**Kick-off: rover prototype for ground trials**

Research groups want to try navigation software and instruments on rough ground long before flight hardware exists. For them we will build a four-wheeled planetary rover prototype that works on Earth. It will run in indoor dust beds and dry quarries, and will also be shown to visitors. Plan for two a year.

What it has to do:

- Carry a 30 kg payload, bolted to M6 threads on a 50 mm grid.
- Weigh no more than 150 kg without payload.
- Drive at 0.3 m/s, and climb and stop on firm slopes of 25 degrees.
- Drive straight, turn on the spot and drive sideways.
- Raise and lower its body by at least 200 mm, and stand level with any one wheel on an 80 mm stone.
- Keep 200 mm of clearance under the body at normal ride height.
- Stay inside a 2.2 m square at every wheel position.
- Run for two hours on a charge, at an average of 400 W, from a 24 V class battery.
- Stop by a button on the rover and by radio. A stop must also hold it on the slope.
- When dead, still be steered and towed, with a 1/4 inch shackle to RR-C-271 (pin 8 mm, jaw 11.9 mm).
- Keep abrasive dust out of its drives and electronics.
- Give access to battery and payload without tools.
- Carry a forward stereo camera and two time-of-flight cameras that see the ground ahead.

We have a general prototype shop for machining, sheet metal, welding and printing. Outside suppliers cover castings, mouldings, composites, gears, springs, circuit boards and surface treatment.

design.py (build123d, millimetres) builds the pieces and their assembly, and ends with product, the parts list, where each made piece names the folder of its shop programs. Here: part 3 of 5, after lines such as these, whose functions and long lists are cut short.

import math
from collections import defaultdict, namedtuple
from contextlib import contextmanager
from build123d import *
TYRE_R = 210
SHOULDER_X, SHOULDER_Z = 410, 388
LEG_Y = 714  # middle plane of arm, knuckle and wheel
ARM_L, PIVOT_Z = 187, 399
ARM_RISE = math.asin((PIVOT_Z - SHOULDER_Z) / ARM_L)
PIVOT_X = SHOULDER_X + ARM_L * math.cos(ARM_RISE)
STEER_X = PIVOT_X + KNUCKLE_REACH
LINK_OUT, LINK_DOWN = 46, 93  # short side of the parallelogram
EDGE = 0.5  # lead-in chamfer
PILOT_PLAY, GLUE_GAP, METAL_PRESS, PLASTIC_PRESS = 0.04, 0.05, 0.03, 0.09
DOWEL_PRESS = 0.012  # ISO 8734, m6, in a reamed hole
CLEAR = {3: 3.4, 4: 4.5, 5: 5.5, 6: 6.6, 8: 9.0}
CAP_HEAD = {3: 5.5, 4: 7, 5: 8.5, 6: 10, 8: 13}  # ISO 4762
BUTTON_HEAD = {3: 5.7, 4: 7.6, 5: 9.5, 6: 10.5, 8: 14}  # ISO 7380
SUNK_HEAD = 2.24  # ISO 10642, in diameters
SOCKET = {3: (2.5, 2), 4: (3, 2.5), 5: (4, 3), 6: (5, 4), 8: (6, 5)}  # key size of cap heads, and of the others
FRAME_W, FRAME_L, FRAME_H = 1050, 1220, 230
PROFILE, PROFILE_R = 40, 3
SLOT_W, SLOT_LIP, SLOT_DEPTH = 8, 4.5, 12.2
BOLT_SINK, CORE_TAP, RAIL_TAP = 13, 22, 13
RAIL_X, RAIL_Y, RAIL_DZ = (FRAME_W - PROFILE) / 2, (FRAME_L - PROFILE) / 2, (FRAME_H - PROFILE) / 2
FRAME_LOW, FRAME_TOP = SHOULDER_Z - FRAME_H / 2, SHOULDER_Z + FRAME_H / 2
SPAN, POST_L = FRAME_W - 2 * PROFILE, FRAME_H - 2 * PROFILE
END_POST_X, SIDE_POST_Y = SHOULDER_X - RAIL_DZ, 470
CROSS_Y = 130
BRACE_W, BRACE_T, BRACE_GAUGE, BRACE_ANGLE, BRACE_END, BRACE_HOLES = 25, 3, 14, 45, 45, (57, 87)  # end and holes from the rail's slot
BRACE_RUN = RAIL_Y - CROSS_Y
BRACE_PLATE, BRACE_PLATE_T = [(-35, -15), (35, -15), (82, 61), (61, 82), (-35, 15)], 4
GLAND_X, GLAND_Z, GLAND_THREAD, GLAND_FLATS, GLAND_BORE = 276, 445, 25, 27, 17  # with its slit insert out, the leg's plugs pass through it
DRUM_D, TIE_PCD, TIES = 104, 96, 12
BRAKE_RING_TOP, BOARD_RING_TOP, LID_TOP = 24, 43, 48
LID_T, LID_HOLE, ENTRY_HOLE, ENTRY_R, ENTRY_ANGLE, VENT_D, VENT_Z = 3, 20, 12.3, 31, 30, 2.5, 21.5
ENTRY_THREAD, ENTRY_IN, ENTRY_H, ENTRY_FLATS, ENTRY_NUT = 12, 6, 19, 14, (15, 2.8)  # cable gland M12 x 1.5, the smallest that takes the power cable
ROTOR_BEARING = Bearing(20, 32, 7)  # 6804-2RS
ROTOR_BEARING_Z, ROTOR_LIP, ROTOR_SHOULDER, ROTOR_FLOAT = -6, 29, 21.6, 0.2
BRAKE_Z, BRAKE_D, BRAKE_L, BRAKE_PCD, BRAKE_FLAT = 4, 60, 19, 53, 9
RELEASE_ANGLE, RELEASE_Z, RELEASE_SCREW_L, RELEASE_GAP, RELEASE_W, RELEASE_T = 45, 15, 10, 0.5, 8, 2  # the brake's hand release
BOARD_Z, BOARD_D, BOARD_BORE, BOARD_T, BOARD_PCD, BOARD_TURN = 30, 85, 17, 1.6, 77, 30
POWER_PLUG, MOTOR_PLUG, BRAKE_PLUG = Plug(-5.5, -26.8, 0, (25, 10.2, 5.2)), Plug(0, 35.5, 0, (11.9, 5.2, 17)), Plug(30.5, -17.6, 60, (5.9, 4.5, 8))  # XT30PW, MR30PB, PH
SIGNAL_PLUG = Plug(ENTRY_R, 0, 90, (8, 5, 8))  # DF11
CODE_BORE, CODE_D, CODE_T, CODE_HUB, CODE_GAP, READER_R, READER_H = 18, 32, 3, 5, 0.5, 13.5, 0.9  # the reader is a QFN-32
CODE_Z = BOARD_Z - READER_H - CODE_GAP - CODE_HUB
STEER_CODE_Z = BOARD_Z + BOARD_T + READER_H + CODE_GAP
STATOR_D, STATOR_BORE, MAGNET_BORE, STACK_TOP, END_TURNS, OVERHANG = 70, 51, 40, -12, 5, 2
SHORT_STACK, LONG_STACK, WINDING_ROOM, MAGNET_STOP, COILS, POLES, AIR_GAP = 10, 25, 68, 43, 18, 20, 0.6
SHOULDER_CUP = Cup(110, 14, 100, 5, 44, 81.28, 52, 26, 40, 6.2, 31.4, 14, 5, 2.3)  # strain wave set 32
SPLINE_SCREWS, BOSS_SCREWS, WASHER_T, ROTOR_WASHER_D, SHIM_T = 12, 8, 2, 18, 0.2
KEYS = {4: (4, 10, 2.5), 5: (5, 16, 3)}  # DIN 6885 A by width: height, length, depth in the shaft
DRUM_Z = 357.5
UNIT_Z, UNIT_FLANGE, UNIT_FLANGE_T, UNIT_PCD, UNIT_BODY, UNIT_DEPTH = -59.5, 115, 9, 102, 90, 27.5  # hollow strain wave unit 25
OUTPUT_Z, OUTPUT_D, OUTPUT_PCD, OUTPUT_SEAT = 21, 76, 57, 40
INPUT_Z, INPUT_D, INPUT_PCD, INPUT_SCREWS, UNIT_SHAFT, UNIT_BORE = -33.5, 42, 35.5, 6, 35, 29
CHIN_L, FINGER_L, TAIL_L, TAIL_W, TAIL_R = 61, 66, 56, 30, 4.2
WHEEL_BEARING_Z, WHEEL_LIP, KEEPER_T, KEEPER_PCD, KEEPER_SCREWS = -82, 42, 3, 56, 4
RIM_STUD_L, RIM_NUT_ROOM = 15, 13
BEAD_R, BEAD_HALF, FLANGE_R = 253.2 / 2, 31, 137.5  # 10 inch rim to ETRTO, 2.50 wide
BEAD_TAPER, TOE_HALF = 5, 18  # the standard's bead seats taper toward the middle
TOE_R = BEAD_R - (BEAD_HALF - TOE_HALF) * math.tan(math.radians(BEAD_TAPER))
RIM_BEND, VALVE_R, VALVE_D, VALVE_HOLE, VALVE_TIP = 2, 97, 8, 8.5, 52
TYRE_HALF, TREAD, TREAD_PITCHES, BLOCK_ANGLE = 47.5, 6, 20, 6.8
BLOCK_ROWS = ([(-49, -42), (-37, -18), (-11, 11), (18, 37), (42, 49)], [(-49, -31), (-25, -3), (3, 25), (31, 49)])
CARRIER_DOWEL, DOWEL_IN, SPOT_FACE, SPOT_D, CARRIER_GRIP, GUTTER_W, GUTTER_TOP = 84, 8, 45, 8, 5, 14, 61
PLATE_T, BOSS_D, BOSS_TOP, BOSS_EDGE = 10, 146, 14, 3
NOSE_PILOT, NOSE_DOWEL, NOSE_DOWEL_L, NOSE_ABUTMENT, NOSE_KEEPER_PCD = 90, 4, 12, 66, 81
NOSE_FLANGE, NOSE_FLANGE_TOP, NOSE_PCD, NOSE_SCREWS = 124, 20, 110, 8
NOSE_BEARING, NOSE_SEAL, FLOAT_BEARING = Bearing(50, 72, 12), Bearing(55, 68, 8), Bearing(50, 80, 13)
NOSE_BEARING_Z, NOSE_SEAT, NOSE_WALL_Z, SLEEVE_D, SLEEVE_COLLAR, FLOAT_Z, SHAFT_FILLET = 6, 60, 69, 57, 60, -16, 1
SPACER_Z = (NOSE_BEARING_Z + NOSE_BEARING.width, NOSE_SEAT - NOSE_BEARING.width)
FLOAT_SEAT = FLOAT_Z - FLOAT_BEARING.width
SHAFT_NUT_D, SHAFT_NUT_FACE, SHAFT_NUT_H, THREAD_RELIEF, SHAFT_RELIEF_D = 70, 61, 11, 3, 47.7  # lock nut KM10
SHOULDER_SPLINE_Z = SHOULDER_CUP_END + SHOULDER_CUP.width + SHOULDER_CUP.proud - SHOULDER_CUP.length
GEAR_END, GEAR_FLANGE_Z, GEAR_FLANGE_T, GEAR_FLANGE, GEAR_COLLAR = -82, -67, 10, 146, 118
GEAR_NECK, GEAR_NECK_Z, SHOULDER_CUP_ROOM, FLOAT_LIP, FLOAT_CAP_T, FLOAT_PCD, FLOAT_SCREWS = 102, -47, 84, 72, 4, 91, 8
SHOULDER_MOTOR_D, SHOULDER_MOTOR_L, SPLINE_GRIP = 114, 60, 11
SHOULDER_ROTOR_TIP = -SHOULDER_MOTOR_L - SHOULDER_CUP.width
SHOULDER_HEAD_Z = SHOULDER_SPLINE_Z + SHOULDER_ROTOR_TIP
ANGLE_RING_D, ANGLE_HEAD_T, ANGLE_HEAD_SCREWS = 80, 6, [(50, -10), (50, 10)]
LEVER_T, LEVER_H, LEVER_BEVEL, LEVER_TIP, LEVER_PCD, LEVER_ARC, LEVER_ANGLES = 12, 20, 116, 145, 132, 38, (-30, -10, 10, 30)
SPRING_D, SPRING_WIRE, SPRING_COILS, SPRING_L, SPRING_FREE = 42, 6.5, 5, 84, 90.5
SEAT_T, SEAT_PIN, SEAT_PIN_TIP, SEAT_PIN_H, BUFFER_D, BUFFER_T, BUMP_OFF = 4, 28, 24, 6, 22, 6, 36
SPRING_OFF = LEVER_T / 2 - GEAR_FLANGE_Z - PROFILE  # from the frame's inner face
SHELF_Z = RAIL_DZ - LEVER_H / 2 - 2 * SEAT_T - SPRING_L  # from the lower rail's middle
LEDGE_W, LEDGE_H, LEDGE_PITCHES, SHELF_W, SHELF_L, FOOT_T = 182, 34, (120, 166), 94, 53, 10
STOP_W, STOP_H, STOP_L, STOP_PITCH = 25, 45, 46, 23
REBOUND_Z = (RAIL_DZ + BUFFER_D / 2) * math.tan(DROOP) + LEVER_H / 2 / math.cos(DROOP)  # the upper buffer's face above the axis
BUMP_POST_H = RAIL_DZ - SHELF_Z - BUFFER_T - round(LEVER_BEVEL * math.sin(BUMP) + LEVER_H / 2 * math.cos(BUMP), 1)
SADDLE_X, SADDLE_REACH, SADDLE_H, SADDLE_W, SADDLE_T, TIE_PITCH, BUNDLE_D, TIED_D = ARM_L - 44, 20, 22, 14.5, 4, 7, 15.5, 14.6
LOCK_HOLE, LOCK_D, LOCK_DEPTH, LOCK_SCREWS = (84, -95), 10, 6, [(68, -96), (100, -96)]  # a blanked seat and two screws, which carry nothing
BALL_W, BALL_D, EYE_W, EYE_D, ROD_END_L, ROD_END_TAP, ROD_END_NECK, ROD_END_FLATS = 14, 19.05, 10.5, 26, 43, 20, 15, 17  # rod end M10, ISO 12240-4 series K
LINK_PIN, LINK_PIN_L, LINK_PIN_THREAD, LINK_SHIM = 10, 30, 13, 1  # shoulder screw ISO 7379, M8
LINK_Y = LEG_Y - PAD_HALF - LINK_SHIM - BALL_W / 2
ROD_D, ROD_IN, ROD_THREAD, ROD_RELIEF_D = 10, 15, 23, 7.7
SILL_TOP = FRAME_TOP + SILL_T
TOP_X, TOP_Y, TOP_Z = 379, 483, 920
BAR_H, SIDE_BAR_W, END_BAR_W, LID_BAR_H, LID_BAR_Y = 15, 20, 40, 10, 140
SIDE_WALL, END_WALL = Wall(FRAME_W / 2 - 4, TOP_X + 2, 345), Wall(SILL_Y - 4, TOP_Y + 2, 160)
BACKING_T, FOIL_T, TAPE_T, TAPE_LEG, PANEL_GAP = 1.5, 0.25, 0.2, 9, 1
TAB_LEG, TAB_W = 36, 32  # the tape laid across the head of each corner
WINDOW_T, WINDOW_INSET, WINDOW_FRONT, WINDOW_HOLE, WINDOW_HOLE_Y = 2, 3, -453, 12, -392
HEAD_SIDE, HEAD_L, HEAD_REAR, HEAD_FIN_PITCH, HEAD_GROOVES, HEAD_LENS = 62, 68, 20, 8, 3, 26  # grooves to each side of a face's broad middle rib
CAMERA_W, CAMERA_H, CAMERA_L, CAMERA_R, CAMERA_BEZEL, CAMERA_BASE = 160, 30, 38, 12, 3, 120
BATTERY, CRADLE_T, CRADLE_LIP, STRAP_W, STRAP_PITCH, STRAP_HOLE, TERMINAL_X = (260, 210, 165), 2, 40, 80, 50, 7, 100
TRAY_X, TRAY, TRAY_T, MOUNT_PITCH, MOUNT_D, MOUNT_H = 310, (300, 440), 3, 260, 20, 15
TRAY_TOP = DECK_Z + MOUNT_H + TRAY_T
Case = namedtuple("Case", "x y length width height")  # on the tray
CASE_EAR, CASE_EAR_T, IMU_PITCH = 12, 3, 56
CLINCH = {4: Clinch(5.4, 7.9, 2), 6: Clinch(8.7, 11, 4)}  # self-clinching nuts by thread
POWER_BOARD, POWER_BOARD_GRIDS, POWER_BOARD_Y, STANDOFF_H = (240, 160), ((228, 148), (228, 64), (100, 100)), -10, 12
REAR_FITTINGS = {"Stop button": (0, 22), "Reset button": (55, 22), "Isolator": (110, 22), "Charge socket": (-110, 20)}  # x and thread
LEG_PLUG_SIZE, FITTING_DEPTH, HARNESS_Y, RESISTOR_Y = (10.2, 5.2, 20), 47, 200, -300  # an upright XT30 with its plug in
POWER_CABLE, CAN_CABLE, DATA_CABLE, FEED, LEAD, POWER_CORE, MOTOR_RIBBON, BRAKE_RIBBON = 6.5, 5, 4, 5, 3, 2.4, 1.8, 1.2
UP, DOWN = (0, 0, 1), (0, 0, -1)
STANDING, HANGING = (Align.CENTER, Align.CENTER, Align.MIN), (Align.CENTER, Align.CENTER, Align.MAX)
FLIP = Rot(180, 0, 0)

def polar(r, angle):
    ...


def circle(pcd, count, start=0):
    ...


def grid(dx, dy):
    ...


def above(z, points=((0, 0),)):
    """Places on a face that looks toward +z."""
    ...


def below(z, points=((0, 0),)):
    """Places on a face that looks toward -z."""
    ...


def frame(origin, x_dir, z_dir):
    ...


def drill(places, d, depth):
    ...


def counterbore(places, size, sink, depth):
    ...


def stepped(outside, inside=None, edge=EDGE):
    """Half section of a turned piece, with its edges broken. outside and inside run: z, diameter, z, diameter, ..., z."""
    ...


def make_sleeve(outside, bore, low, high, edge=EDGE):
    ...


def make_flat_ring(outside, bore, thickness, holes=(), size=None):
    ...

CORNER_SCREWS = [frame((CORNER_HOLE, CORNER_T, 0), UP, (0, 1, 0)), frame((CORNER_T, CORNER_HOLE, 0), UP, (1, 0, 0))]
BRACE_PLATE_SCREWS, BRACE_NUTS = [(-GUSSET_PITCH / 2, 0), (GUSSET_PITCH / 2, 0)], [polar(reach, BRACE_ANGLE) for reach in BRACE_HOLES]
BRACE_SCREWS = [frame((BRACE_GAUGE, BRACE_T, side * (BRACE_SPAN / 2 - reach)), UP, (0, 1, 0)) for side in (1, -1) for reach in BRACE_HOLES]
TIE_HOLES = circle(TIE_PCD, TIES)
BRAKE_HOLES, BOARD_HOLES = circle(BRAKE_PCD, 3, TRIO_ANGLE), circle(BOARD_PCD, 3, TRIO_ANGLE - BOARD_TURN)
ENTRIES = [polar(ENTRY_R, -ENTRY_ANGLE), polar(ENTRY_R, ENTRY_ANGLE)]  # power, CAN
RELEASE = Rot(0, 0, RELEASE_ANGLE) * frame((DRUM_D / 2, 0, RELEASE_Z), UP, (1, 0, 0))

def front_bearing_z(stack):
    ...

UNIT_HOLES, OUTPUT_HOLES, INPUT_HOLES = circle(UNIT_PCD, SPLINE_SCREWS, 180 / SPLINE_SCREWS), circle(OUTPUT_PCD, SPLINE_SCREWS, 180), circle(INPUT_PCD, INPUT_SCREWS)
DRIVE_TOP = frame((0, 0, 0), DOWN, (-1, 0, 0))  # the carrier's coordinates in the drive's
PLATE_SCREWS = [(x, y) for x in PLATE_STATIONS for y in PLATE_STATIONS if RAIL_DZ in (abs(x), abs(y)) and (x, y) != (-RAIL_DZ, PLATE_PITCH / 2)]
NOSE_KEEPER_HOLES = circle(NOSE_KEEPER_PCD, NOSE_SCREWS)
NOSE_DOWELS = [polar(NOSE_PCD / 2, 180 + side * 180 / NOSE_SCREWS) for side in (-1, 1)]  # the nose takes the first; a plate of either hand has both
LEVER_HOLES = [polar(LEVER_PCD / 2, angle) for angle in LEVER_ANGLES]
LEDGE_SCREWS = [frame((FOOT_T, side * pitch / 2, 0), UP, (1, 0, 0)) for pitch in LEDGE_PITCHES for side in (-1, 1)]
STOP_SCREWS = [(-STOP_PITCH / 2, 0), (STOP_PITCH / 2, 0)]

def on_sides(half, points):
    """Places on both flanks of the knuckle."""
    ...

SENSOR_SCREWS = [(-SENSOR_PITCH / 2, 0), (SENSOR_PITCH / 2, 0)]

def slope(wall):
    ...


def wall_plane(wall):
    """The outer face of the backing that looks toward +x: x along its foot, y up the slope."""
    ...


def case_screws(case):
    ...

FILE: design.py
# ---- Bought parts
def make_screw(standard, size, length):
    key = SOCKET[size][standard != "ISO4762"]
    with BuildPart() as screw:
        Cylinder(size / 2, length, align=HANGING)
        if standard == "ISO4762":
            top = size
            Cylinder(CAP_HEAD[size] / 2, top, align=STANDING)
        elif standard == "ISO7380":
            top = 0.55 * size
            Cylinder(BUTTON_HEAD[size] / 2, top / 3, align=STANDING)
            with Locations((0, 0, top / 3)):
                Cone(BUTTON_HEAD[size] / 2, 0.65 * key, 2 * top / 3, align=STANDING)
        else:
            top = 0
            Cone(size / 2, SUNK_HEAD * size / 2, (SUNK_HEAD - 1) * size / 2, align=HANGING)
        with BuildSketch(Plane.XY.offset(top)):
            RegularPolygon(key / 2, 6, major_radius=False)
        extrude(amount=-0.4 * size, mode=Mode.SUBTRACT)
    return screw.part


def make_set_screw(size, length):
    with BuildPart() as screw:
        Cylinder(size / 2, length, align=HANGING)
        chamfer(screw.edges().sort_by(Axis.Z)[0], 0.12 * size)
        with BuildSketch():
            RegularPolygon(size / 4, 6, major_radius=False)
        extrude(amount=-2, mode=Mode.SUBTRACT)
    return screw.part


def make_thumb_screw():
    with BuildPart() as screw:
        revolve(stepped((-16, 4, 0, 8, 6, 16, 9.5)), Axis.Z)  # DIN 464; its knurl is left out
    return screw.part


def make_link_pin():
    """A shoulder screw; its origin is the shoulder's end."""
    with BuildPart() as screw:
        revolve(stepped((-LINK_PIN_THREAD, 8, -2.8, 6.25, 0, LINK_PIN - 0.02, LINK_PIN_L, 16, LINK_PIN_L + 7), edge=0.3), Axis.Z)
        with BuildSketch(Plane.XY.offset(LINK_PIN_L + 7)):
            RegularPolygon(2.5, 6, major_radius=False)
        extrude(amount=-4.2, mode=Mode.SUBTRACT)
    return screw.part


def make_shaft_nut():
    bevel = (SHAFT_NUT_D - SHAFT_NUT_FACE) / 2 * math.tan(math.radians(30))
    with BuildPart() as nut:
        Cone(SHAFT_NUT_FACE / 2, SHAFT_NUT_D / 2, bevel, align=STANDING)
        with Locations((0, 0, bevel)):
            Cylinder(SHAFT_NUT_D / 2, SHAFT_NUT_H - bevel, align=STANDING)
        with PolarLocations(SHAFT_NUT_D / 2, 4):
            Box(5, 6, SHAFT_NUT_H, align=STANDING, mode=Mode.SUBTRACT)  # for the socket's pegs
        Hole(NOSE_BEARING.bore / 2)
    return nut.part


def make_nut(size, flats, height):
    with BuildPart() as nut:
        with BuildSketch():
            RegularPolygon(flats / 2, 6, major_radius=False)
            Circle(size / 2, mode=Mode.SUBTRACT)
        extrude(amount=height)
    return nut.part


def make_lock_nut(size, flats, hexagon, height):
    with BuildPart() as nut:
        add(make_nut(size, flats, hexagon))
        with Locations((0, 0, hexagon)):
            Cone(0.47 * flats, 0.4 * flats, height - hexagon, align=STANDING)
        Hole(size / 2)
    return nut.part


def make_slot_nut(size):
    side = [(3.9, 1.2), (3.9, 0), (6.75, 0), (6.75, -4), (4.35, -6.4)]
    with BuildPart() as nut:
        with BuildSketch(Plane.YZ.offset(-8)):
            Polygon(*side[::-1], *[(-y, z) for y, z in side], align=None)
        extrude(amount=22)
        with Locations((11.65, 0, -6.4)):
            Cone(0.6, 1.7, 1.3, align=HANGING)  # its sprung ball presses on the slot's floor; drawn as a cone
        Hole(size / 2)
    return nut.part


def make_dowel(size, length, edge=EDGE):
    with BuildPart() as dowel:
        revolve(stepped((0, size + DOWEL_PRESS, length), edge=edge), Axis.Z)
    return dowel.part


def make_rim_stud():
    """Its ribbed head, which sinks itself flush into the sheet, is left out"""
    with BuildPart() as stud:
        Cylinder(3, RIM_STUD_L, align=STANDING)
        chamfer(stud.edges().sort_by(Axis.Z)[-1], EDGE)
    return stud.part


def make_clinch_nut(size):
    hole, body, height = CLINCH[size]
    with BuildPart() as nut:
        Cylinder(body / 2, height, align=STANDING)
        Cylinder(hole / 2, 0.9, align=HANGING)
        Hole(size / 2)
    return nut.part


def make_friction_shim(cup):
    return make_flat_ring(cup.boss, cup.bore + 0.5, SHIM_T, circle(cup.boss_pcd, BOSS_SCREWS), cup.screw)


def make_blanking_plug():
    rib, core = LOCK_D + PLASTIC_PRESS, LOCK_D - 1.5
    with BuildPart() as plug:
        revolve(stepped((0, rib, 1, core, 2, rib, 3, core, 4, rib, LOCK_DEPTH - 1)), Axis.Z)
    return plug.part


def make_key(width):
    height, length, _ = KEYS[width]
    with BuildPart() as key:
        with BuildSketch():
            SlotOverall(length, width)
        extrude(amount=height)
    return key.part


def make_inner_ring(bearing, split):
    return make_sleeve(split, bearing.bore, 0, bearing.width, 0.3)


def make_outer_ring(bearing, split, land):
    """With its balls and seals, which lie a little below the faces as far as the diameter land."""
    with BuildPart() as ring:
        revolve(stepped((0, bearing.outside, bearing.width), (0, split + 0.1, bearing.width), 0.3), Axis.Z)
        drill(above(bearing.width) + below(0), land, 0.6)
    return ring.part


def make_shaft_seal(seal):
    r, outside, w = seal.bore / 2, seal.outside / 2, seal.width
    with BuildPart() as ring:
        with BuildSketch(Plane.XZ):
            Polygon((r + 1.7, 0), (outside, 0), (outside, w - 0.7), (outside - 0.7, w), (outside - 2.4, w), (outside - 2.4, 2.2), (r + 2.6, 2.2), (r + 2.6, w - 0.4),
                    (r + 1.7, w - 0.4), (r, w - 2), (r, w - 2.4), (r + 1.7, 2.2), align=None)
        revolve(axis=Axis.Z)
    return ring.part


def make_roller_ring(outer):
    """One ring of the crossed roller bearing; the row of rollers is drawn as a ridge on the inner ring"""
    bore, outside, width = FLOAT_BEARING
    p, h, c, gap = 32.15, 4.9 * 0.707, width / 2, 0.25
    with BuildPart() as ring:
        with BuildSketch(Plane.XZ):
            if outer:
                Polygon((p + gap, 0), (outside / 2, 0), (outside / 2, width), (p + gap, width), (p + gap, c + h), (p + gap + h, c), (p + gap, c - h), align=None)
                with Locations((outside / 2, c)):
                    Rectangle(0.8, width * 0.04, mode=Mode.SUBTRACT)  # its split
            else:
                Polygon((bore / 2, 0), (p - gap, 0), (p - gap, c - h), (p, c - h), (p + h, c), (p, c + h), (p - gap, c + h), (p - gap, width), (bore / 2, width), align=None)
        revolve(axis=Axis.Z)
        rims = ring.edges().filter_by(GeomType.CIRCLE).group_by(SortBy.RADIUS)[-1 if outer else 0].sort_by(Axis.Z)
        chamfer([rims[0], rims[-1]], width * 0.05)
    return ring.part


def make_stator_stack(stack):
    with BuildPart() as stator:
        add(make_sleeve(STATOR_D, STATOR_BORE, STACK_TOP - stack, STACK_TOP, 0.3))
        with Locations((0, 0, STACK_TOP)), PolarLocations(STATOR_BORE / 2, COILS):
            Box(2.4, 1.2, stack, align=HANGING, mode=Mode.SUBTRACT)  # slot mouths between the teeth
    return stator.part


def make_windings(stack):
    outside, bore = STATOR_D - 4, STATOR_BORE + 2.6
    with BuildPart() as windings:
        with Locations((0, 0, STACK_TOP), (0, 0, STACK_TOP - stack - END_TURNS)):
            add(make_sleeve(outside, bore, 0, END_TURNS, 1.2))
        with Locations((0, 0, STACK_TOP + END_TURNS), (0, 0, STACK_TOP - stack - END_TURNS)), PolarLocations((outside + bore) / 4, COILS, 180 / COILS):
            Box(outside - bore, 1, END_TURNS, mode=Mode.SUBTRACT)  # between the coils
    return windings.part


def make_magnet_ring(stack):
    outside = STATOR_BORE - 2 * AIR_GAP
    with BuildPart() as ring:
        add(make_sleeve(outside, MAGNET_BORE, STACK_TOP - stack - OVERHANG, STACK_TOP + OVERHANG, 0.3))
        with Locations((0, 0, STACK_TOP + OVERHANG)), PolarLocations(outside / 2, POLES):
            Box(5.4, 0.5, stack + 2 * OVERHANG, align=HANGING, mode=Mode.SUBTRACT)  # between the magnets
    return ring.part


def make_circular_spline(cup):
    with BuildPart() as ring:
        revolve(stepped((0, cup.d, cup.width), (0, cup.pitch_d + 0.1, cup.width)), Axis.Z)  # the fine teeth are drawn smooth
        drill(above(cup.width, circle(cup.pcd, SPLINE_SCREWS)), CLEAR[cup.screw], cup.width)
    return ring.part


def cup_floor(cup):
    """Outer and inner face of the flexspline's boss."""
    low = cup.proud + cup.width - cup.length
    return low, low + round(0.084 * cup.pitch_d, 1)


def make_flexspline(cup):
    r, wall, (low, high) = cup.pitch_d / 2 - 0.05, 0.8, cup_floor(cup)
    with BuildPart() as flexspline:
        with BuildSketch(Plane.XZ):
            Polygon((cup.bore / 2, low + 0.4), (cup.bore / 2 + 0.4, low), (cup.boss / 2, low), (cup.boss / 2, low + 0.5), (r - 3, low + 0.5), (r, low + 3.5), (r, cup.width), (r - wall, cup.width),
                    (r - wall, low + 4), (r - 3.5, low + 0.5 + wall), (cup.boss / 2, low + 0.5 + wall), (cup.boss / 2, high), (cup.bore / 2, high), align=None)
        revolve(axis=Axis.Z)
        drill(above(high, circle(cup.boss_pcd, BOSS_SCREWS)), CLEAR[cup.screw], high - low)
    return flexspline.part


def make_wave_generator(cup):
    top = cup.width + cup.proud
    with BuildPart() as plug:
        revolve(stepped((0, cup.pitch_d - 1.8, cup.width - 0.3, cup.hub, top), (0, cup.shaft, top), 0.3), Axis.Z)
        with Locations((0, 0, cup.width - 2)):
            add(make_flat_ring(0.88 * cup.pitch_d, 0.76 * cup.pitch_d, 2), mode=Mode.SUBTRACT)  # between the races of its thin bearing
        Box(cup.key, cup.shaft / 2 + cup.key_rise, top, align=(Align.CENTER, Align.MIN, Align.MIN), mode=Mode.SUBTRACT)
    return plug.part


def make_unit_housing():
    with BuildPart() as case:
        revolve(stepped((-UNIT_DEPTH, UNIT_BODY, 0, UNIT_FLANGE, UNIT_FLANGE_T, UNIT_BODY, OUTPUT_Z - 1), (-UNIT_DEPTH, UNIT_SHAFT + 0.1, 2, OUTPUT_D + 0.1, OUTPUT_Z - 1)), Axis.Z)
        drill(above(UNIT_FLANGE_T, UNIT_HOLES), CLEAR[4], UNIT_FLANGE_T)
    return case.part


def make_unit_output():
    with BuildPart() as disc:
        revolve(stepped((2.1, OUTPUT_D, OUTPUT_Z), (2.1, UNIT_SHAFT + 0.1, OUTPUT_Z - 1, OUTPUT_SEAT, OUTPUT_Z)), Axis.Z)
        drill(above(OUTPUT_Z, OUTPUT_HOLES), 4, 6)
    return disc.part


def make_unit_input():
    with BuildPart() as shaft:
        revolve(stepped((INPUT_Z, INPUT_D, -UNIT_DEPTH - 0.4, UNIT_SHAFT, OUTPUT_Z + 1), (INPUT_Z, UNIT_BORE, OUTPUT_Z + 1)), Axis.Z)
        drill(below(INPUT_Z, INPUT_HOLES), 3, 4.5)
    return shaft.part


def make_brake_body(lever):
    with BuildPart() as body:
        revolve(stepped((0, BRAKE_D, BRAKE_L), (0, 28, 2, 46, 5.2, 28, BRAKE_L)), Axis.Z)
        drill(above(BRAKE_L, BRAKE_HOLES), 3.2, BRAKE_L)
        if lever:
            tip, top = DRUM_D / 2 - RELEASE_SCREW_L - RELEASE_GAP, RELEASE_Z - BRAKE_Z + 4
            with BuildSketch(Plane.XZ.rotated((0, 0, RELEASE_ANGLE))):  # pressed inward, this lever lifts the armature off the disc; drawn as part of the body
                Polygon((BRAKE_D / 2 - 1, 5.2), (tip, 5.2), (tip, top), (tip - RELEASE_T, top), (tip - RELEASE_T, 5.2 + RELEASE_T), (BRAKE_D / 2 - 1, 5.2 + RELEASE_T), align=None)
            extrude(amount=RELEASE_W / 2, both=True)
    return body.part


def make_brake_disc():
    with BuildPart() as disc:
        revolve(stepped((0.5, 27, 2.1, 45, 5.1, 27, 12)), Axis.Z)
        with BuildSketch():
            Circle(ROTOR_BEARING.bore / 2)
            with Locations((BRAKE_FLAT + 0.05, 0)):
                Rectangle(BRAKE_D, BRAKE_D, align=(Align.MIN, Align.CENTER), mode=Mode.SUBTRACT)
        extrude(amount=BRAKE_L, mode=Mode.SUBTRACT)
    return disc.part


def make_block(length, width, height):
    with BuildPart() as block:
        Box(length, width, height, align=STANDING)
    return block.part


def make_plug(length, width, height):
    """A keyed header with its latching plug in it."""
    with BuildPart() as plug:
        Box(length, width, height - 1.5, align=STANDING)
        Box(length - 1.2, width - 1.2, height, align=STANDING)
        with Locations((0, width / 2, height / 2)):
            Box(3, 1.6, height / 2, align=STANDING)
    return plug.part


def make_motor_code_ring():
    with BuildPart() as ring:
        add(make_sleeve(CODE_D, CODE_BORE, 0, CODE_HUB, 0.3))
        drill([frame((CODE_D / 2, 0, CODE_HUB / 2), UP, (1, 0, 0))], 3, CODE_D / 2)
    return ring.part


def make_angle_reader():
    with BuildPart() as reader:
        with Locations((ANGLE_RING_D / 2 + 4, 0, 0)):
            Box(22, 28, ANGLE_HEAD_T, align=HANGING)
        counterbore(below(-ANGLE_HEAD_T, ANGLE_HEAD_SCREWS), 3, 2, ANGLE_HEAD_T)
    return reader.part


def make_grommet(hole, panel, bore, flange, lip, skin=0):
    with BuildPart() as grommet:
        with Locations((0, 0, lip / 2), (0, 0, -panel - lip / 2)):
            Cylinder(flange / 2, lip)
        fillet(grommet.edges(), 0.4 * lip)
        Cylinder(hole / 2, panel, align=HANGING)
        drill(above(lip - skin), bore, panel + 2 * lip)
        rims = grommet.edges().filter_by(GeomType.CIRCLE).filter_by(lambda edge: abs(edge.radius - bore / 2) < 0.01).sort_by(Axis.Z)
        fillet(rims[:1] if skin else rims, 0.2 * lip)
    return grommet.part

def make_rod_end():
    with BuildPart() as body:
        Cylinder(EYE_D / 2, EYE_W, rotation=(90, 0, 0))
        fillet(body.edges().filter_by(GeomType.CIRCLE), EYE_W * 0.15)
        with Locations((0, 0, -ROD_END_L)):
            Cylinder(ROD_END_NECK / 2, ROD_END_L - BALL_D / 4 - EYE_D / 4, align=STANDING)
        with BuildSketch(Plane.XY.offset(-ROD_END_L)):
            RegularPolygon(ROD_END_FLATS / 2, 6, major_radius=False)
        extrude(amount=6.5)
        drill(below(-ROD_END_L), ROD_D, ROD_END_TAP)
        drill(on_sides(EYE_W / 2, [(0, 0)]), BALL_D * 0.7 + EYE_D * 0.3, EYE_W * 0.05)  # the race lies a little below the eye's faces
        Sphere(BALL_D / 2 + 0.03, mode=Mode.SUBTRACT)
    return body.part


def make_rod_end_ball():
    with BuildPart() as ball:
        Sphere(BALL_D / 2)
        Box(BALL_D, BALL_W, BALL_D, mode=Mode.INTERSECT)
        Cylinder(LINK_PIN / 2, BALL_W, rotation=(90, 0, 0), mode=Mode.SUBTRACT)
    return ball.part


def tyre_section(crown, shoulder, half):
    """From bead to bead: crown is the outer radius, shoulder the tread's edge, half the widest of the side wall."""
    heel, wall = (FLANGE_R + 2.5, 39), (FLANGE_R + 28, half)
    seat = (BEAD_R - 2 * math.tan(math.radians(BEAD_TAPER)), BEAD_HALF - 2)
    with BuildSketch(Plane.XZ, mode=Mode.PRIVATE) as section:
        with BuildLine():
            Polyline((TOE_R, 0), (TOE_R, TOE_HALF), seat, (BEAD_R + 2, BEAD_HALF + 0.15), (FLANGE_R + 1, BEAD_HALF + 1.15), heel)
            ThreePointArc(heel, wall, shoulder)
            TangentArc((crown, 1.5), shoulder, tangent=(0, 1))
            Line((crown, 0), (crown, 1.5))
            mirror(about=Plane.XZ)
        make_face()
    return section.sketch


def make_tyre():
    # It carries a third of its rated load, and runs at 1 bar; the split rim allows 1.5
    tread = tyre_section(TYRE_R, (TYRE_R - 17, TYRE_HALF), TYRE_HALF - 2)
    blocks = []
    for row, bands in enumerate(BLOCK_ROWS):
        for low, high in bands:
            face = (tread & Plane.XZ * Pos(TYRE_R, (low + high) / 2) * Rectangle(66, high - low)).faces()[0]
            block = Solid.revolve(face, BLOCK_ANGLE, Axis.Z)
            blocks += [block.rotate(Axis.Z, 1 + (k + row / 2) * 360 / TREAD_PITCHES) for k in range(TREAD_PITCHES)]
    with BuildPart() as tyre:
        revolve(tyre_section(TYRE_R - TREAD, (TYRE_R - 21, TYRE_HALF - 7), TYRE_HALF - 2.5), Axis.Z)
        add(blocks)
        with BuildSketch(Plane.XZ):  # the air
            with Locations(((BEAD_R + TYRE_R - TREAD) / 2, 0)):
                Ellipse(32, 37)
        revolve(axis=Axis.Z, mode=Mode.SUBTRACT)
    return tyre.part


def make_valve():
    with BuildPart() as valve:
        revolve(stepped((-4, VALVE_D, 24, 7, VALVE_TIP)), Axis.Z)
        Cylinder(3, TOE_R - VALVE_R - 0.04, rotation=(0, 90, 0), align=STANDING)  # its bend, to the tube
    return valve.part


def make_valve_cap():
    with BuildPart() as cap:
        revolve(stepped((VALVE_TIP - 8, 10, VALVE_TIP + 4), edge=1), Axis.Z)
        drill(above(VALVE_TIP), 7, 8)
    return cap.part


def make_cable_tie():
    r = BUNDLE_D / 2
    with BuildPart() as tie:
        with BuildSketch(Plane.YZ):
            for grow, mode in ((1.1, Mode.ADD), (0, Mode.SUBTRACT)):
                with Locations((0, -SADDLE_T - grow)):
                    Rectangle(2 * (r + grow), SADDLE_T + r + grow - 1, align=(Align.CENTER, Align.MIN), mode=mode)
                with Locations((0, r - 1)):
                    Circle(r + grow, mode=mode)
            with Locations((0, BUNDLE_D - 0.5)):
                Rectangle(5, 4, align=(Align.CENTER, Align.MIN))
        extrude(amount=1.8, both=True)
    return tie.part


def make_bundle_tie(bore):
    with BuildPart() as tie:
        with BuildSketch(Plane.YZ):
            Circle(bore / 2 + 1)
            Rectangle(5, bore / 2 + 4.5, align=(Align.CENTER, Align.MIN))
            Circle(bore / 2, mode=Mode.SUBTRACT)  # drawn tight on the cables
        extrude(amount=1.8, both=True)
    return tie.part


def make_lid_gland():
    with BuildPart() as gland:
        revolve(stepped((-ENTRY_IN, ENTRY_THREAD, 0, ENTRY_FLATS - 1, ENTRY_H)), Axis.Z)
        for z, height in ((0, 4.6), (9, 7)):
            with BuildSketch(Plane.XY.offset(z)):
                RegularPolygon(ENTRY_FLATS / 2, 6, major_radius=False)
            extrude(amount=height)
        Hole(POWER_CABLE / 2 + 0.25)  # its seal is drawn open
    return gland.part


def make_gland():
    with BuildPart() as gland:
        revolve(stepped((-7, GLAND_THREAD, 24), edge=1), Axis.Z)
        for z, height in ((0, 5.8), (10, 9)):
            with BuildSketch(Plane.XY.offset(z)):
                RegularPolygon(GLAND_FLATS / 2, 6, major_radius=False)
            extrude(amount=height)
        Hole(GLAND_BORE / 2)  # the slit rubber insert that grips the four cables is left out
    return gland.part


def make_panel_fitting(thread, depth, *front):
    """A threaded neck through the panel with its contacts behind, and steps of diameter and height in front."""
    with BuildPart() as fitting:
        revolve(stepped((-depth, thread - 3, -13, thread, 0, *front), edge=1.5), Axis.Z)
    return fitting.part


def make_isolator():
    with BuildPart() as switch:
        add(make_panel_fitting(REAR_FITTINGS["Isolator"][1], FITTING_DEPTH, 42, 10))
        Box(10, 40, 26, align=STANDING)
    return switch.part


def make_case(case, size=4):
    with BuildPart() as box:
        Box(case.length, case.width, case.height, align=STANDING)
        chamfer(box.edges().group_by(Axis.Z)[-1], 2)
        Box(case.length + 2 * CASE_EAR, case.width, CASE_EAR_T, align=STANDING)
        drill(above(CASE_EAR_T, case_screws(case)), CLEAR[size], CASE_EAR_T)
    return box.part


def make_battery():
    with BuildPart() as battery:
        Box(*BATTERY, align=STANDING)
        chamfer(battery.edges(), 4)
        with Locations(*above(BATTERY[2], [(TERMINAL_X, -50), (TERMINAL_X, 50)])):
            Cylinder(10, 12, align=STANDING)
    return battery.part


def make_finned_block(start, end):
    """A length of the sensor head's body; its origin is the middle of its seat, and it looks toward -y."""
    with BuildPart() as body:
        with BuildSketch(Plane.XZ.offset(-end)):
            with Locations((0, HEAD_SIDE / 2)):
                Rectangle(HEAD_SIDE, HEAD_SIDE)
                with PolarLocations(HEAD_SIDE / 2, 3, angular_range=270), GridLocations(0, (HEAD_GROOVES + 1) * HEAD_FIN_PITCH, 1, 2), GridLocations(0, HEAD_FIN_PITCH, 1, HEAD_GROOVES):
                    Rectangle(8, HEAD_FIN_PITCH / 2, mode=Mode.SUBTRACT)
        extrude(amount=end - start)
    return body.part


def make_sensor_head():
    with BuildPart() as head:
        add(make_finned_block(-HEAD_L / 2, HEAD_L / 2 - HEAD_REAR))
        drill([frame((0, -HEAD_L / 2, HEAD_SIDE / 2), UP, (0, -1, 0))], HEAD_LENS, 3)
        drill(below(0, SENSOR_SCREWS), 4, 8)
    return head.part


CAMERA_EYES = [frame((x, -CAMERA_L / 2, CAMERA_H / 2), UP, (0, -1, 0)) for x in (-CAMERA_BASE / 2, CAMERA_BASE / 2)]


def make_camera():
    with BuildPart() as camera:
        with BuildSketch(Plane.XZ):
            RectangleRounded(CAMERA_W, CAMERA_H, CAMERA_R, align=(Align.CENTER, Align.MIN))
        extrude(amount=CAMERA_L / 2, both=True)
        chamfer(camera.faces().filter_by(Axis.Y).edges(), 1.5)
        with BuildSketch(Plane.XZ.offset(CAMERA_L / 2)), Locations((0, CAMERA_H / 2)):
            RectangleRounded(CAMERA_W - 2 * CAMERA_BEZEL, CAMERA_H - 2 * CAMERA_BEZEL, CAMERA_R - CAMERA_BEZEL)
        extrude(amount=-1, mode=Mode.SUBTRACT)
        drill(CAMERA_EYES, 16, 3)
        drill(below(0, SENSOR_SCREWS), 4, 8)
    return camera.part


def hip():
    """The line where the foils of side and end meet: its plane (x out along the bisector), its length, and half their angle."""
    side, end = wall_plane(SIDE_WALL).z_dir, wall_plane(END_WALL).z_dir.rotate(Axis.Z, 90)
    along = Vector(slope(SIDE_WALL).X, slope(END_WALL).X, slope(END_WALL).Z)
    foot = Vector(SIDE_WALL.foot, END_WALL.foot, SILL_TOP) + (side + end) * (FOIL_T / (1 + side.dot(end)))
    return Plane(foot, side + end, along), along.length, side.get_angle(end) / 2


def make_corner_tape():
    _, length, half = hip()
    out = TAPE_T / math.cos(math.radians(half))
    with BuildPart() as tape:
        for leg, run in ((TAPE_LEG, length - 4), (TAB_LEG, TAB_W)):
            x, y = polar(leg, 90 + half)
            with BuildSketch(Plane.XY.offset(length - 1)):
                Polygon((x, y), (0, 0), (x, -y), (x + out, -y), (out, 0), (x + out, y), align=None)
            extrude(amount=-run)
    return tape.part


def make_lid_tape():
    half, back = TOP_X - WINDOW_INSET, TOP_Y - WINDOW_INSET
    with BuildPart() as tape:
        with BuildSketch():
            with Locations((0, (back + WINDOW_FRONT) / 2)):
                Rectangle(2 * half, back - WINDOW_FRONT)
                Rectangle(2 * half - 30, back - WINDOW_FRONT - 20, mode=Mode.SUBTRACT)
            with Locations((0, -LID_BAR_Y), (0, LID_BAR_Y)):
                Rectangle(2 * half, SIDE_BAR_W)
        extrude(amount=TAPE_T)
    return tape.part


def make_pillar(outside, height, size, stud, socket):
    """A stud below and a tapped hole above."""
    with BuildPart() as pillar:
        revolve(stepped((-stud, size, 0, outside, height), edge=0.3), Axis.Z)
        drill(above(height), size, socket)
    return pillar.part


# ---- Putting it together
class Build:
    """Notes each copy's place, body and joins, step by step in the order of assembly."""

    def __init__(self):
        self.places, self.bodies, self.joins, self.order = defaultdict(list), defaultdict(list, chassis=[]), [], []
        self.steps, self.profiles, self.groups = [self.order], [], 0

    def copy(self, piece, body, place):
        self.places[piece].append(place)
        name = f"{piece}-{len(self.places[piece])}"
        self.bodies[body].append(name)
        return name

    def step(self, names, place, way=UP, travel=100, **more):
        """way is the side that they come from, in the coordinates of place."""
        world = (place * Pos(way)).position - place.position
        self.steps[-1].append({"put": names, "from": [round(v, 6) for v in world], "travel": travel, **more})

    def put(self, piece, body, place, way=UP, travel=100, **joins):
        name = self.copy(piece, body, place)
        self.step([name], place, way, travel)
        self.joins += [[name, other, kind] for kind, other in joins.items()]
        return name

    def put_all(self, piece, body, places, way=UP, travel=100):
        names = [self.copy(piece, body, place) for place in places]
        self.step(names, places[0], way, travel)
        return names

    def unit(self, parts, place, way=UP, travel=100):
        """The parts of one bought unit, each with its body."""
        names = [self.copy(piece, body, place) for piece, body in parts.items()]
        self.step(names, place, way, travel)
        return names

    def screws(self, piece, body, place, holes, travel=70):
        return self.put_all(piece, body, [place * hole for hole in holes], travel=travel)

    @contextmanager
    def group(self, name, place, way=UP, travel=200):
        """What is put inside is built on the bench, and then brought in as one."""
        self.groups += 1
        name = f"{name} {self.groups}"
        self.steps.append([])
        yield
        steps = self.steps.pop()
        self.steps[-1].append({"group": name, "steps": steps})
        self.step([f"@{name}"], place, way, travel)

    def profile(self, piece, length, place, way):
        with self.group(piece.lower(), Location(), way, 250):
            self.put(piece, "chassis", place)
            self.profiles.append((Plane(place), length, self.steps[-1]))

    def slot_screws(self, piece, place, holes, travel=70):
        """Screws into the frame's slots; their nuts are put into the profiles beforehand, and stay there by their sprung balls."""
        size = piece.split("M")[1][0]
        for screw in (Plane(place * hole) for hole in holes):
            for profile, length, steps in self.profiles:
                at = profile.to_local_coords(screw.origin)
                height = (screw.origin - profile.origin).dot(screw.z_dir)
                if abs(at.Z) < length / 2 and height < PROFILE and abs(math.hypot(at.X, at.Y) - height) < 1e-3:
                    nut = self.copy(f"Slot nut M{size}", "chassis", frame(screw.origin + screw.z_dir * (PROFILE / 2 - SLOT_LIP - height), profile.z_dir, screw.z_dir))
                    if len(steps) == 1:
                        steps.append({"put": [], "from": [round(v) for v in profile.z_dir], "travel": length})
                    steps[1]["put"].append(nut)
        return self.screws(piece, "chassis", place, holes, travel)

    def copies(self, piece, shape):
        return [place * shape for place in self.places[piece]]


class Leg:
    """One corner's coordinates and bodies. Sizes are given for the corner at +x, +y and mirrored from there."""

    def __init__(self, name, sx, sy, valve):
        self.name, self.sx, self.sy, self.hand = name, sx, sy, sx * sy
        self.casing, self.arm, self.knuckle, self.link, self.carrier, self.wheel = (f"{name} {body}" for body in ("casing", "arm", "knuckle", "link", "carrier", "wheel"))
        out, end, along = (1, 0, 0), (0, 1, 0), (math.cos(ARM_RISE), 0, math.sin(ARM_RISE))
        self.shoulder = self.frame((SHOULDER_X, FRAME_L / 2, SHOULDER_Z), UP, end)
        self.shaft = self.frame((SHOULDER_X, FRAME_L / 2, SHOULDER_Z), along, end)
        self.gear = self.frame((SHOULDER_X, FRAME_L / 2, SHOULDER_Z), (-1, 0, 0), end)
        self.shoulder_head = self.gear * Pos(0, 0, SHOULDER_HEAD_Z) * FLIP * Rot(0, 0, 180 / TIES)
        self.ledge = self.frame((END_POST_X, FRAME_L / 2 - PROFILE, SHOULDER_Z - RAIL_DZ), (0, -1, 0), UP)
        self.upper = self.frame((SHOULDER_X, LEG_Y, SHOULDER_Z), along, (0, -self.hand, 0))
        self.pivot = self.frame((PIVOT_X, LEG_Y, PIVOT_Z), out, UP)
        self.lower = self.frame((SHOULDER_X + LINK_OUT, LINK_Y, SHOULDER_Z - LINK_DOWN), along, end)
        self.drum = self.frame((STEER_X, LEG_Y, DRUM_Z), out, UP)
        self.drive = self.frame((STEER_X, LEG_Y, TYRE_R), DOWN, (-1, 0, 0))
        self.axle = self.drive * Rot(0, 0, valve)
        self.holder = self.frame((GLAND_X, FRAME_L / 2 - PROFILE, SHOULDER_Z + RAIL_DZ), DOWN, (0, -1, 0))
        sag, crest = self.frame((312, LEG_Y - 14, SHOULDER_Z + 6), (1, 0.4, 0), UP), self.frame((SHOULDER_X + 20, LEG_Y - 6, GLAND_Z + 2), out, UP)
        self.ties = [("chassis", sag), (self.arm, crest), (self.knuckle, self.frame((STEER_X - 28, LEG_Y, DRUM_Z + LID_TOP + 62), out, UP))]  # x along the bundle of cables
        self.loop_tie = self.drive * DRIVE_TOP * frame((-TAIL_L - 23, 0, GUTTER_TOP - 13), (-1, 0, -1), (-1, 0, 1))
        self.motors, self.gears, self.stops = {}, {}, []

    def outlet(self, x, y):
        """A place in this leg's corner of the power board."""
        return ON_POWER_BOARD * Pos(self.sx * x, self.sy * y)

    def point(self, p):
        x, y, z = p
        return [self.sx * x, self.sy * y, z]

    def frame(self, origin, x_dir, z_dir):
        return frame(self.point(origin), self.point(x_dir), self.point(z_dir))


SIDES = [frame((side * FRAME_W / 2, 0, SHOULDER_Z), (0, side, 0), (side, 0, 0)) for side in (1, -1)]
FRONT, REAR = [frame((0, side * FRAME_L / 2, SHOULDER_Z), (-side, 0, 0), (0, side, 0)) for side in (-1, 1)]
ON_TRAY = Pos(TRAY_X, 0, TRAY_TOP)
ON_POWER_BOARD = ON_TRAY * Pos(0, POWER_BOARD_Y, STANDOFF_H + BOARD_T)
IMU = Case(0, 0, IMU_PITCH - CASE_EAR, 36, 22)
IMU_PLACE = frame((0, -CROSS_Y - PROFILE / 2, SHOULDER_Z - RAIL_DZ), (1, 0, 0), (0, -1, 0))
RELAY = Case(0, 0, 100, 22.5, 92)
RELAY_PLACE = frame((0, CROSS_Y + PROFILE / 2, SHOULDER_Z - RAIL_DZ), (-1, 0, 0), (0, 1, 0))
RESISTOR = Case(0, 0, 216, 36, 20)
RESISTOR_PLACE = frame((SPAN / 2, RESISTOR_Y, SHOULDER_Z - RAIL_DZ), (0, 1, 0), (-1, 0, 0))  # the lower rail is its heat sink
WALLS = [("Side", SIDE_WALL, 0), ("End", END_WALL, 90), ("Side", SIDE_WALL, 180), ("End", END_WALL, 270)]


def put_upper_rail(b, piece, length, middle, along, reach):
    """It gets its two brace plates on the bench, reach to each side of its middle."""
    under = FRAME_TOP - PROFILE - BRACE_PLATE_T
    with b.group("braced rail", Location(), travel=250):
        b.profile(piece, length, Pos(0, 0, SHOULDER_Z + RAIL_DZ) * frame(middle, UP, along), UP)
        for way in (along, -along):
            place = Pos(0, 0, under + BRACE_PLATE_T / 2) * frame(middle + way * reach, way, middle.cross(way)) * Pos(0, 0, -BRACE_PLATE_T / 2)
            nuts, screws = (below(under, [tuple((place * Pos(hole)).position)[:2] for hole in holes]) for holes in (BRACE_NUTS, BRACE_PLATE_SCREWS))
            with b.group("brace plate", Location(), DOWN, 40):
                plate = b.put("Brace plate", "chassis", place)
                for nut in nuts:
                    b.put("Clinch nut M6", "chassis", nut, travel=20, press=plate)
            b.slot_screws("Cap screw M8x14", Location(), screws)


def build_frame(b):
    low, high = SHOULDER_Z - RAIL_DZ, SHOULDER_Z + RAIL_DZ
    posts = grid(2 * RAIL_X, 2 * RAIL_Y) + grid(2 * RAIL_X, 2 * SIDE_POST_Y) + grid(2 * END_POST_X, 2 * RAIL_Y)
    for side in (1, -1):
        b.profile("Lower rail", FRAME_L, frame((side * RAIL_X, 0, low), DOWN, (0, -side, 0)), UP)
        if side == 1:
            for end in (1, -1):
                b.profile("Cross member", SPAN, frame((0, end * CROSS_Y, low), UP, (1, 0, 0)), UP)
                b.profile("End rail", SPAN, frame((0, end * RAIL_Y, low), DOWN, (1, 0, 0)), UP)
    for side in SIDES:
        b.screws("Cap screw M8x45", "chassis", side, above(-BOLT_SINK, [(-CROSS_Y, -RAIL_DZ), (CROSS_Y, -RAIL_DZ)]))
    for x, y in posts:
        b.profile("Post", POST_L, Pos(x, y, SHOULDER_Z), UP)
    b.screws("Cap screw M8x45", "chassis", Location(), below(FRAME_LOW + BOLT_SINK, posts))
    for side in (1, -1):
        put_upper_rail(b, "Upper rail", FRAME_L, Vector(side * RAIL_X, 0), Vector(0, 1), RAIL_Y - BRACE_RUN)
        put_upper_rail(b, "End rail", SPAN, Vector(0, side * RAIL_Y), Vector(1, 0), RAIL_X - BRACE_RUN)
    b.screws("Cap screw M8x45", "chassis", Location(), above(FRAME_TOP - BOLT_SINK, posts))
    for sx, sy in grid(2, 2):
        corner = frame((sx * SPAN / 2, sy * (FRAME_L / 2 - PROFILE), high), (-sx, 0, 0), (0, 0, sx * sy))
        b.put("Corner block", "chassis", corner, (0, 0, sx * sy), 50)
        for hole in CORNER_SCREWS:
            b.slot_screws("Cap screw M8x16", corner, [hole])


def build_braces(b):
    """They leave the battery, the payload deck and the fuses open from above."""
    for sx, sy in grid(2, 2):
        middle = (sx * (RAIL_X - BRACE_RUN / 2), sy * (RAIL_Y - BRACE_RUN / 2), FRAME_TOP - PROFILE)
        brace = frame(middle, (-sx, -sy, 0), (-sy, sx, 0)) * Pos(-BRACE_GAUGE, 0)
        b.put("Brace", "chassis", brace, (0, 1, 0))
        b.screws("Cap screw M6x12", "chassis", brace, BRACE_SCREWS)


def put_stator(b, head, body, housing, motor):
    stack, _ = b.unit({f"{motor} stator": body, f"{motor} windings": body}, head)
    b.joins.append([stack, housing, "glue"])
    return stack


def put_rotor(b, head, body, piece, motor, cup=None, tip=0):
    with b.group("rotor", head):
        shaft = b.put(piece, body, head)
        magnets = b.put(f"{motor} rotor", body, head, glue=shaft)
        if cup:
            b.put(f"Key {cup.key}", body, head * frame((0, cup.shaft / 2 - KEYS[cup.key][2], tip + (cup.width + cup.proud) / 2), UP, (0, 1, 0)), travel=30)
    return magnets


def put_motor(b, head, body, rotor, joint, motor, stack, cup, tip):
    """A motor housing with its stator, front bearing and rotor, and the wave generator on the rotor's tip."""
    housing = b.put(f"{joint} motor housing", body, head)
    b.unit({"Rotor bearing outer": body, "Rotor bearing inner": rotor}, head * Pos(0, 0, front_bearing_z(stack)))
    stator = put_stator(b, head, body, housing, motor)
    magnets = put_rotor(b, head, rotor, f"{joint} rotor shaft", motor, cup, tip)
    generator = b.put(f"{joint} wave generator", rotor, head * Pos(0, 0, tip), DOWN)
    b.put("Rotor washer", rotor, head * below(tip)[0])
    b.screws("Cap screw M4x8", rotor, head, below(tip - WASHER_T))
    return [stator, magnets], generator


def put_head(b, head, body, rotor, liner=None, brake="Brake"):
    """Brake, encoder, servo board and lid; all of it comes off again by screws and plugs. liner: the steering's tube and its body."""
    b.unit({"Rotor bearing outer": body, "Rotor bearing inner": rotor}, head * Pos(0, 0, ROTOR_BEARING_Z))
    b.put("Brake ring", body, head)
    b.unit({brake: body, f"{brake} disc": rotor}, head * Pos(0, 0, BRAKE_Z))
    b.screws("Cap screw M3x25", body, head, above(BRAKE_Z + BRAKE_L, BRAKE_HOLES))
    b.screws("Release screw", body, head, [RELEASE], 12)  # three turns in hold the brake open without power, so that a dead rover can be steered and towed; flush, the brake works. A shoulder's brake has no lever, and there the screw only closes its hole
    b.put("Motor encoder ring", rotor, head * Pos(0, 0, CODE_Z))
    b.screws("Set screw M3x6", rotor, head, [frame((CODE_BORE / 2 - 0.01 + 6, 0, CODE_Z + CODE_HUB / 2), UP, (1, 0, 0))], 45)
    deck, top = head * Rot(0, 0, BOARD_TURN), BOARD_Z + BOARD_T
    b.put("Board ring", body, deck)
    with b.group("servo board", deck, travel=60):
        board = b.put("Servo board", body, deck * Pos(0, 0, BOARD_Z))
        b.put("Encoder chip", body, deck * below(BOARD_Z, [(-READER_R, 0)])[0], travel=10, solder=board)
        b.put("Encoder chip", body, deck * Pos(-READER_R, 0, top), travel=10, solder=board)
        for piece, plug in (("Power plug", POWER_PLUG), ("CAN plug", SIGNAL_PLUG)):
            b.put(piece, body, deck * Pos(plug.x, plug.y, top) * Rot(0, 0, plug.turn), travel=20, solder=board)
        for piece, plug in (("Motor plug", MOTOR_PLUG), ("Brake plug", BRAKE_PLUG)):
            b.put(piece, body, deck * Pos(plug.x, plug.y, BOARD_Z) * Rot(0, 0, plug.turn) * FLIP, travel=20, solder=board)
    b.screws("Button screw M3x8", body, deck, above(top, BOARD_HOLES))
    if liner:
        b.put("Steering encoder ring", liner[1], head * Pos(0, 0, STEER_CODE_Z), press=liner[0])  # the liner's shoulder sets its gap, and the steering's stop its zero
    with b.group("lid", head, travel=40):
        lid = b.put("Drum lid", body, head)
        if liner:
            b.put("Liner bush", body, head, DOWN, 20, press=lid)
        else:
            b.put("Blind grommet", body, head * Pos(0, 0, LID_TOP), travel=20, snap=lid)
        b.screws("Lid gland", body, head, above(LID_TOP, ENTRIES), 20)  # slackened, they let the lid slide up its cables, clear of the plugs
        b.screws("Panel nut M12", body, head, below(LID_TOP - LID_T, ENTRIES), 20)
    b.screws("Cap screw M3x50", body, head, above(LID_TOP - LID_T, TIE_HOLES))


def put_cup(b, joint, cup, fixed, turning, body, output, spline_screw, boss_screw):
    """Flexspline and circular spline; fixed and turning are the spline's seat on the housing and on the output."""
    face, floor = cup_floor(cup)
    b.put(f"{joint} friction shim", output, turning * Pos(0, 0, face - SHIM_T))
    flexspline = b.put(f"{joint} flexspline", output, turning)
    b.put(f"{joint} cup washer", output, turning * Pos(0, 0, floor))
    b.screws(boss_screw, output, turning, above(floor + WASHER_T, circle(cup.boss_pcd, BOSS_SCREWS)))
    b.put(f"{joint} circular spline", body, fixed)
    if spline_screw:
        b.screws(spline_screw, body, fixed, above(cup.width, circle(cup.pcd, SPLINE_SCREWS)))
    return flexspline


def build_shoulder(b, leg):
    s, arm, casing, rotor, head = leg.shoulder, leg.arm, leg.casing, f"{leg.name} shoulder rotor", leg.shoulder_head
    bearing = {"Shoulder bearing outer": "chassis", "Shoulder bearing inner": arm}
    with b.group("shoulder", s, travel=220):
        nose = b.put("Shoulder nose", "chassis", s)
        b.put("Shoulder seal", "chassis", s * below(NOSE_WALL_Z)[0], press=nose)
        b.unit(bearing, s * Pos(0, 0, SPACER_Z[1]), DOWN)
        b.put("Outer spacer", "chassis", s, DOWN)
        b.put("Inner spacer", arm, s, DOWN)
        b.unit(bearing, s * Pos(0, 0, NOSE_BEARING_Z), DOWN)
        b.put("Nose keeper", "chassis", s * below(NOSE_BEARING_Z)[0])
        b.screws("Button screw M4x10", "chassis", s, below(NOSE_BEARING_Z - KEEPER_T, NOSE_KEEPER_HOLES))
        b.put("Shoulder plate" if leg.hand > 0 else "Mirrored shoulder plate", "chassis", s, DOWN)
        b.put("Dowel 4x12", "chassis", s * Pos(*NOSE_DOWELS[0], NOSE_FLANGE_TOP - NOSE_DOWEL_L), press=nose)
        b.screws("Cap screw M5x16", "chassis", s, above(NOSE_FLANGE_TOP, circle(NOSE_PCD, NOSE_SCREWS)), 90)
        b.put("Shoulder shaft", arm, leg.shaft, travel=150)
        b.put("Shoulder encoder reader", "chassis", s, DOWN)
        b.screws("Button screw M3x8", "chassis", s, below(2 - ANGLE_HEAD_T, ANGLE_HEAD_SCREWS))
        with b.group("encoder sleeve", s, DOWN, 60):
            sleeve = b.put("Encoder sleeve", arm, s)
            b.put("Shoulder encoder ring", arm, s * Pos(0, 0, -ANGLE_HEAD_T - CODE_GAP - CODE_T), glue=sleeve)
        with b.group("gear housing", s, DOWN, 60):
            b.put("Gear housing", casing, leg.gear)
            b.unit({"Casing bearing outer": casing, "Casing bearing inner": arm}, s * Pos(0, 0, FLOAT_SEAT))
            b.put("Bearing cap", casing, leg.gear * Pos(0, 0, FLOAT_Z))
            b.screws("Button screw M4x10", casing, leg.gear, above(FLOAT_Z + FLOAT_CAP_T, circle(FLOAT_PCD, FLOAT_SCREWS)))
        b.screws("Shaft nut", arm, leg.shaft, below(FLOAT_SEAT))  # it clamps the three inner rings, the spacer and the encoder's sleeve, and so preloads the pair
        seat = below(SHOULDER_SPLINE_Z)[0]
        flexspline = put_cup(b, "Shoulder", SHOULDER_CUP, leg.gear * seat, leg.shaft * seat, casing, arm, None, "Cap screw M5x16")
        with b.group("shoulder motor", head, travel=60):
            leg.motors["shoulder"], generator = put_motor(b, head, casing, rotor, "Shoulder", "Long motor", LONG_STACK, SHOULDER_CUP, SHOULDER_ROTOR_TIP)
        leg.gears["shoulder"] = [generator, flexspline]
        b.screws("Cap screw M5x35", casing, head, above(SPLINE_GRIP - SHOULDER_MOTOR_L, circle(SHOULDER_CUP.pcd, SPLINE_SCREWS, 180 / TIES)), 110)
        put_head(b, head, casing, rotor, brake="Shoulder brake")
    b.slot_screws("Cap screw M8x20", s, above(PLATE_T, [(x, leg.hand * y) for x, y in PLATE_SCREWS]))

    foot = leg.ledge * Pos(SPRING_OFF, 0, SHELF_Z)
    top = foot * below(SPRING_L + 2 * SEAT_T)[0]
    with b.group("lever", s, DOWN, 140):
        lever = b.put("Reaction lever", casing, leg.gear * Pos(0, 0, GEAR_FLANGE_Z - LEVER_T))
        b.put("Spring seat", casing, top)
        b.screws("Cap screw M6x20", casing, top, above(SEAT_T + SEAT_PIN_H))
    b.screws("Cap screw M6x20", casing, leg.gear, below(GEAR_FLANGE_Z - LEVER_T, LEVER_HOLES), 130)
    stop = leg.ledge * frame((0, 0, RAIL_DZ + REBOUND_Z + BUFFER_T + STOP_H / 2), UP, (1, 0, 0))
    with b.group("stop", stop, travel=150):
        block = b.put("Stop block", "chassis", stop)
        leg.stops.append([lever, b.put("Buffer", "chassis", leg.ledge * Pos(SPRING_OFF, 0, RAIL_DZ + REBOUND_Z), DOWN, glue=block)])
    b.slot_screws("Cap screw M8x20", stop, above(FOOT_T, STOP_SCREWS))
    with b.group("spring", foot, DOWN, 130):  # with the lever on its rebound stop, 85 N under the ledge push it home
        b.put("Spring ledge", "chassis", leg.ledge)
        b.put("Spring seat", "chassis", foot)
        b.screws("Cap screw M6x20", "chassis", foot, above(SEAT_T + SEAT_PIN_H))
        bump = foot * Pos(0, -leg.hand * BUMP_OFF)
        post = b.put("Bump post", "chassis", bump)
        b.screws("Sunk screw M6x20", "chassis", bump, below(-LEDGE_H / 2 - SHELF_Z))
        leg.stops.append([lever, b.put("Buffer", "chassis", bump * Pos(0, 0, BUMP_POST_H), glue=post)])
        spring = b.put("Suspension spring", "chassis", foot * Pos(0, 0, SEAT_T))
    b.slot_screws("Cap screw M8x20", leg.ledge, LEDGE_SCREWS)
    leg.spring = {"copy": spring, "from": ["chassis", (foot * Pos(0, 0, SEAT_T)).position], "to": [casing, (top * Pos(0, 0, SEAT_T)).position]}
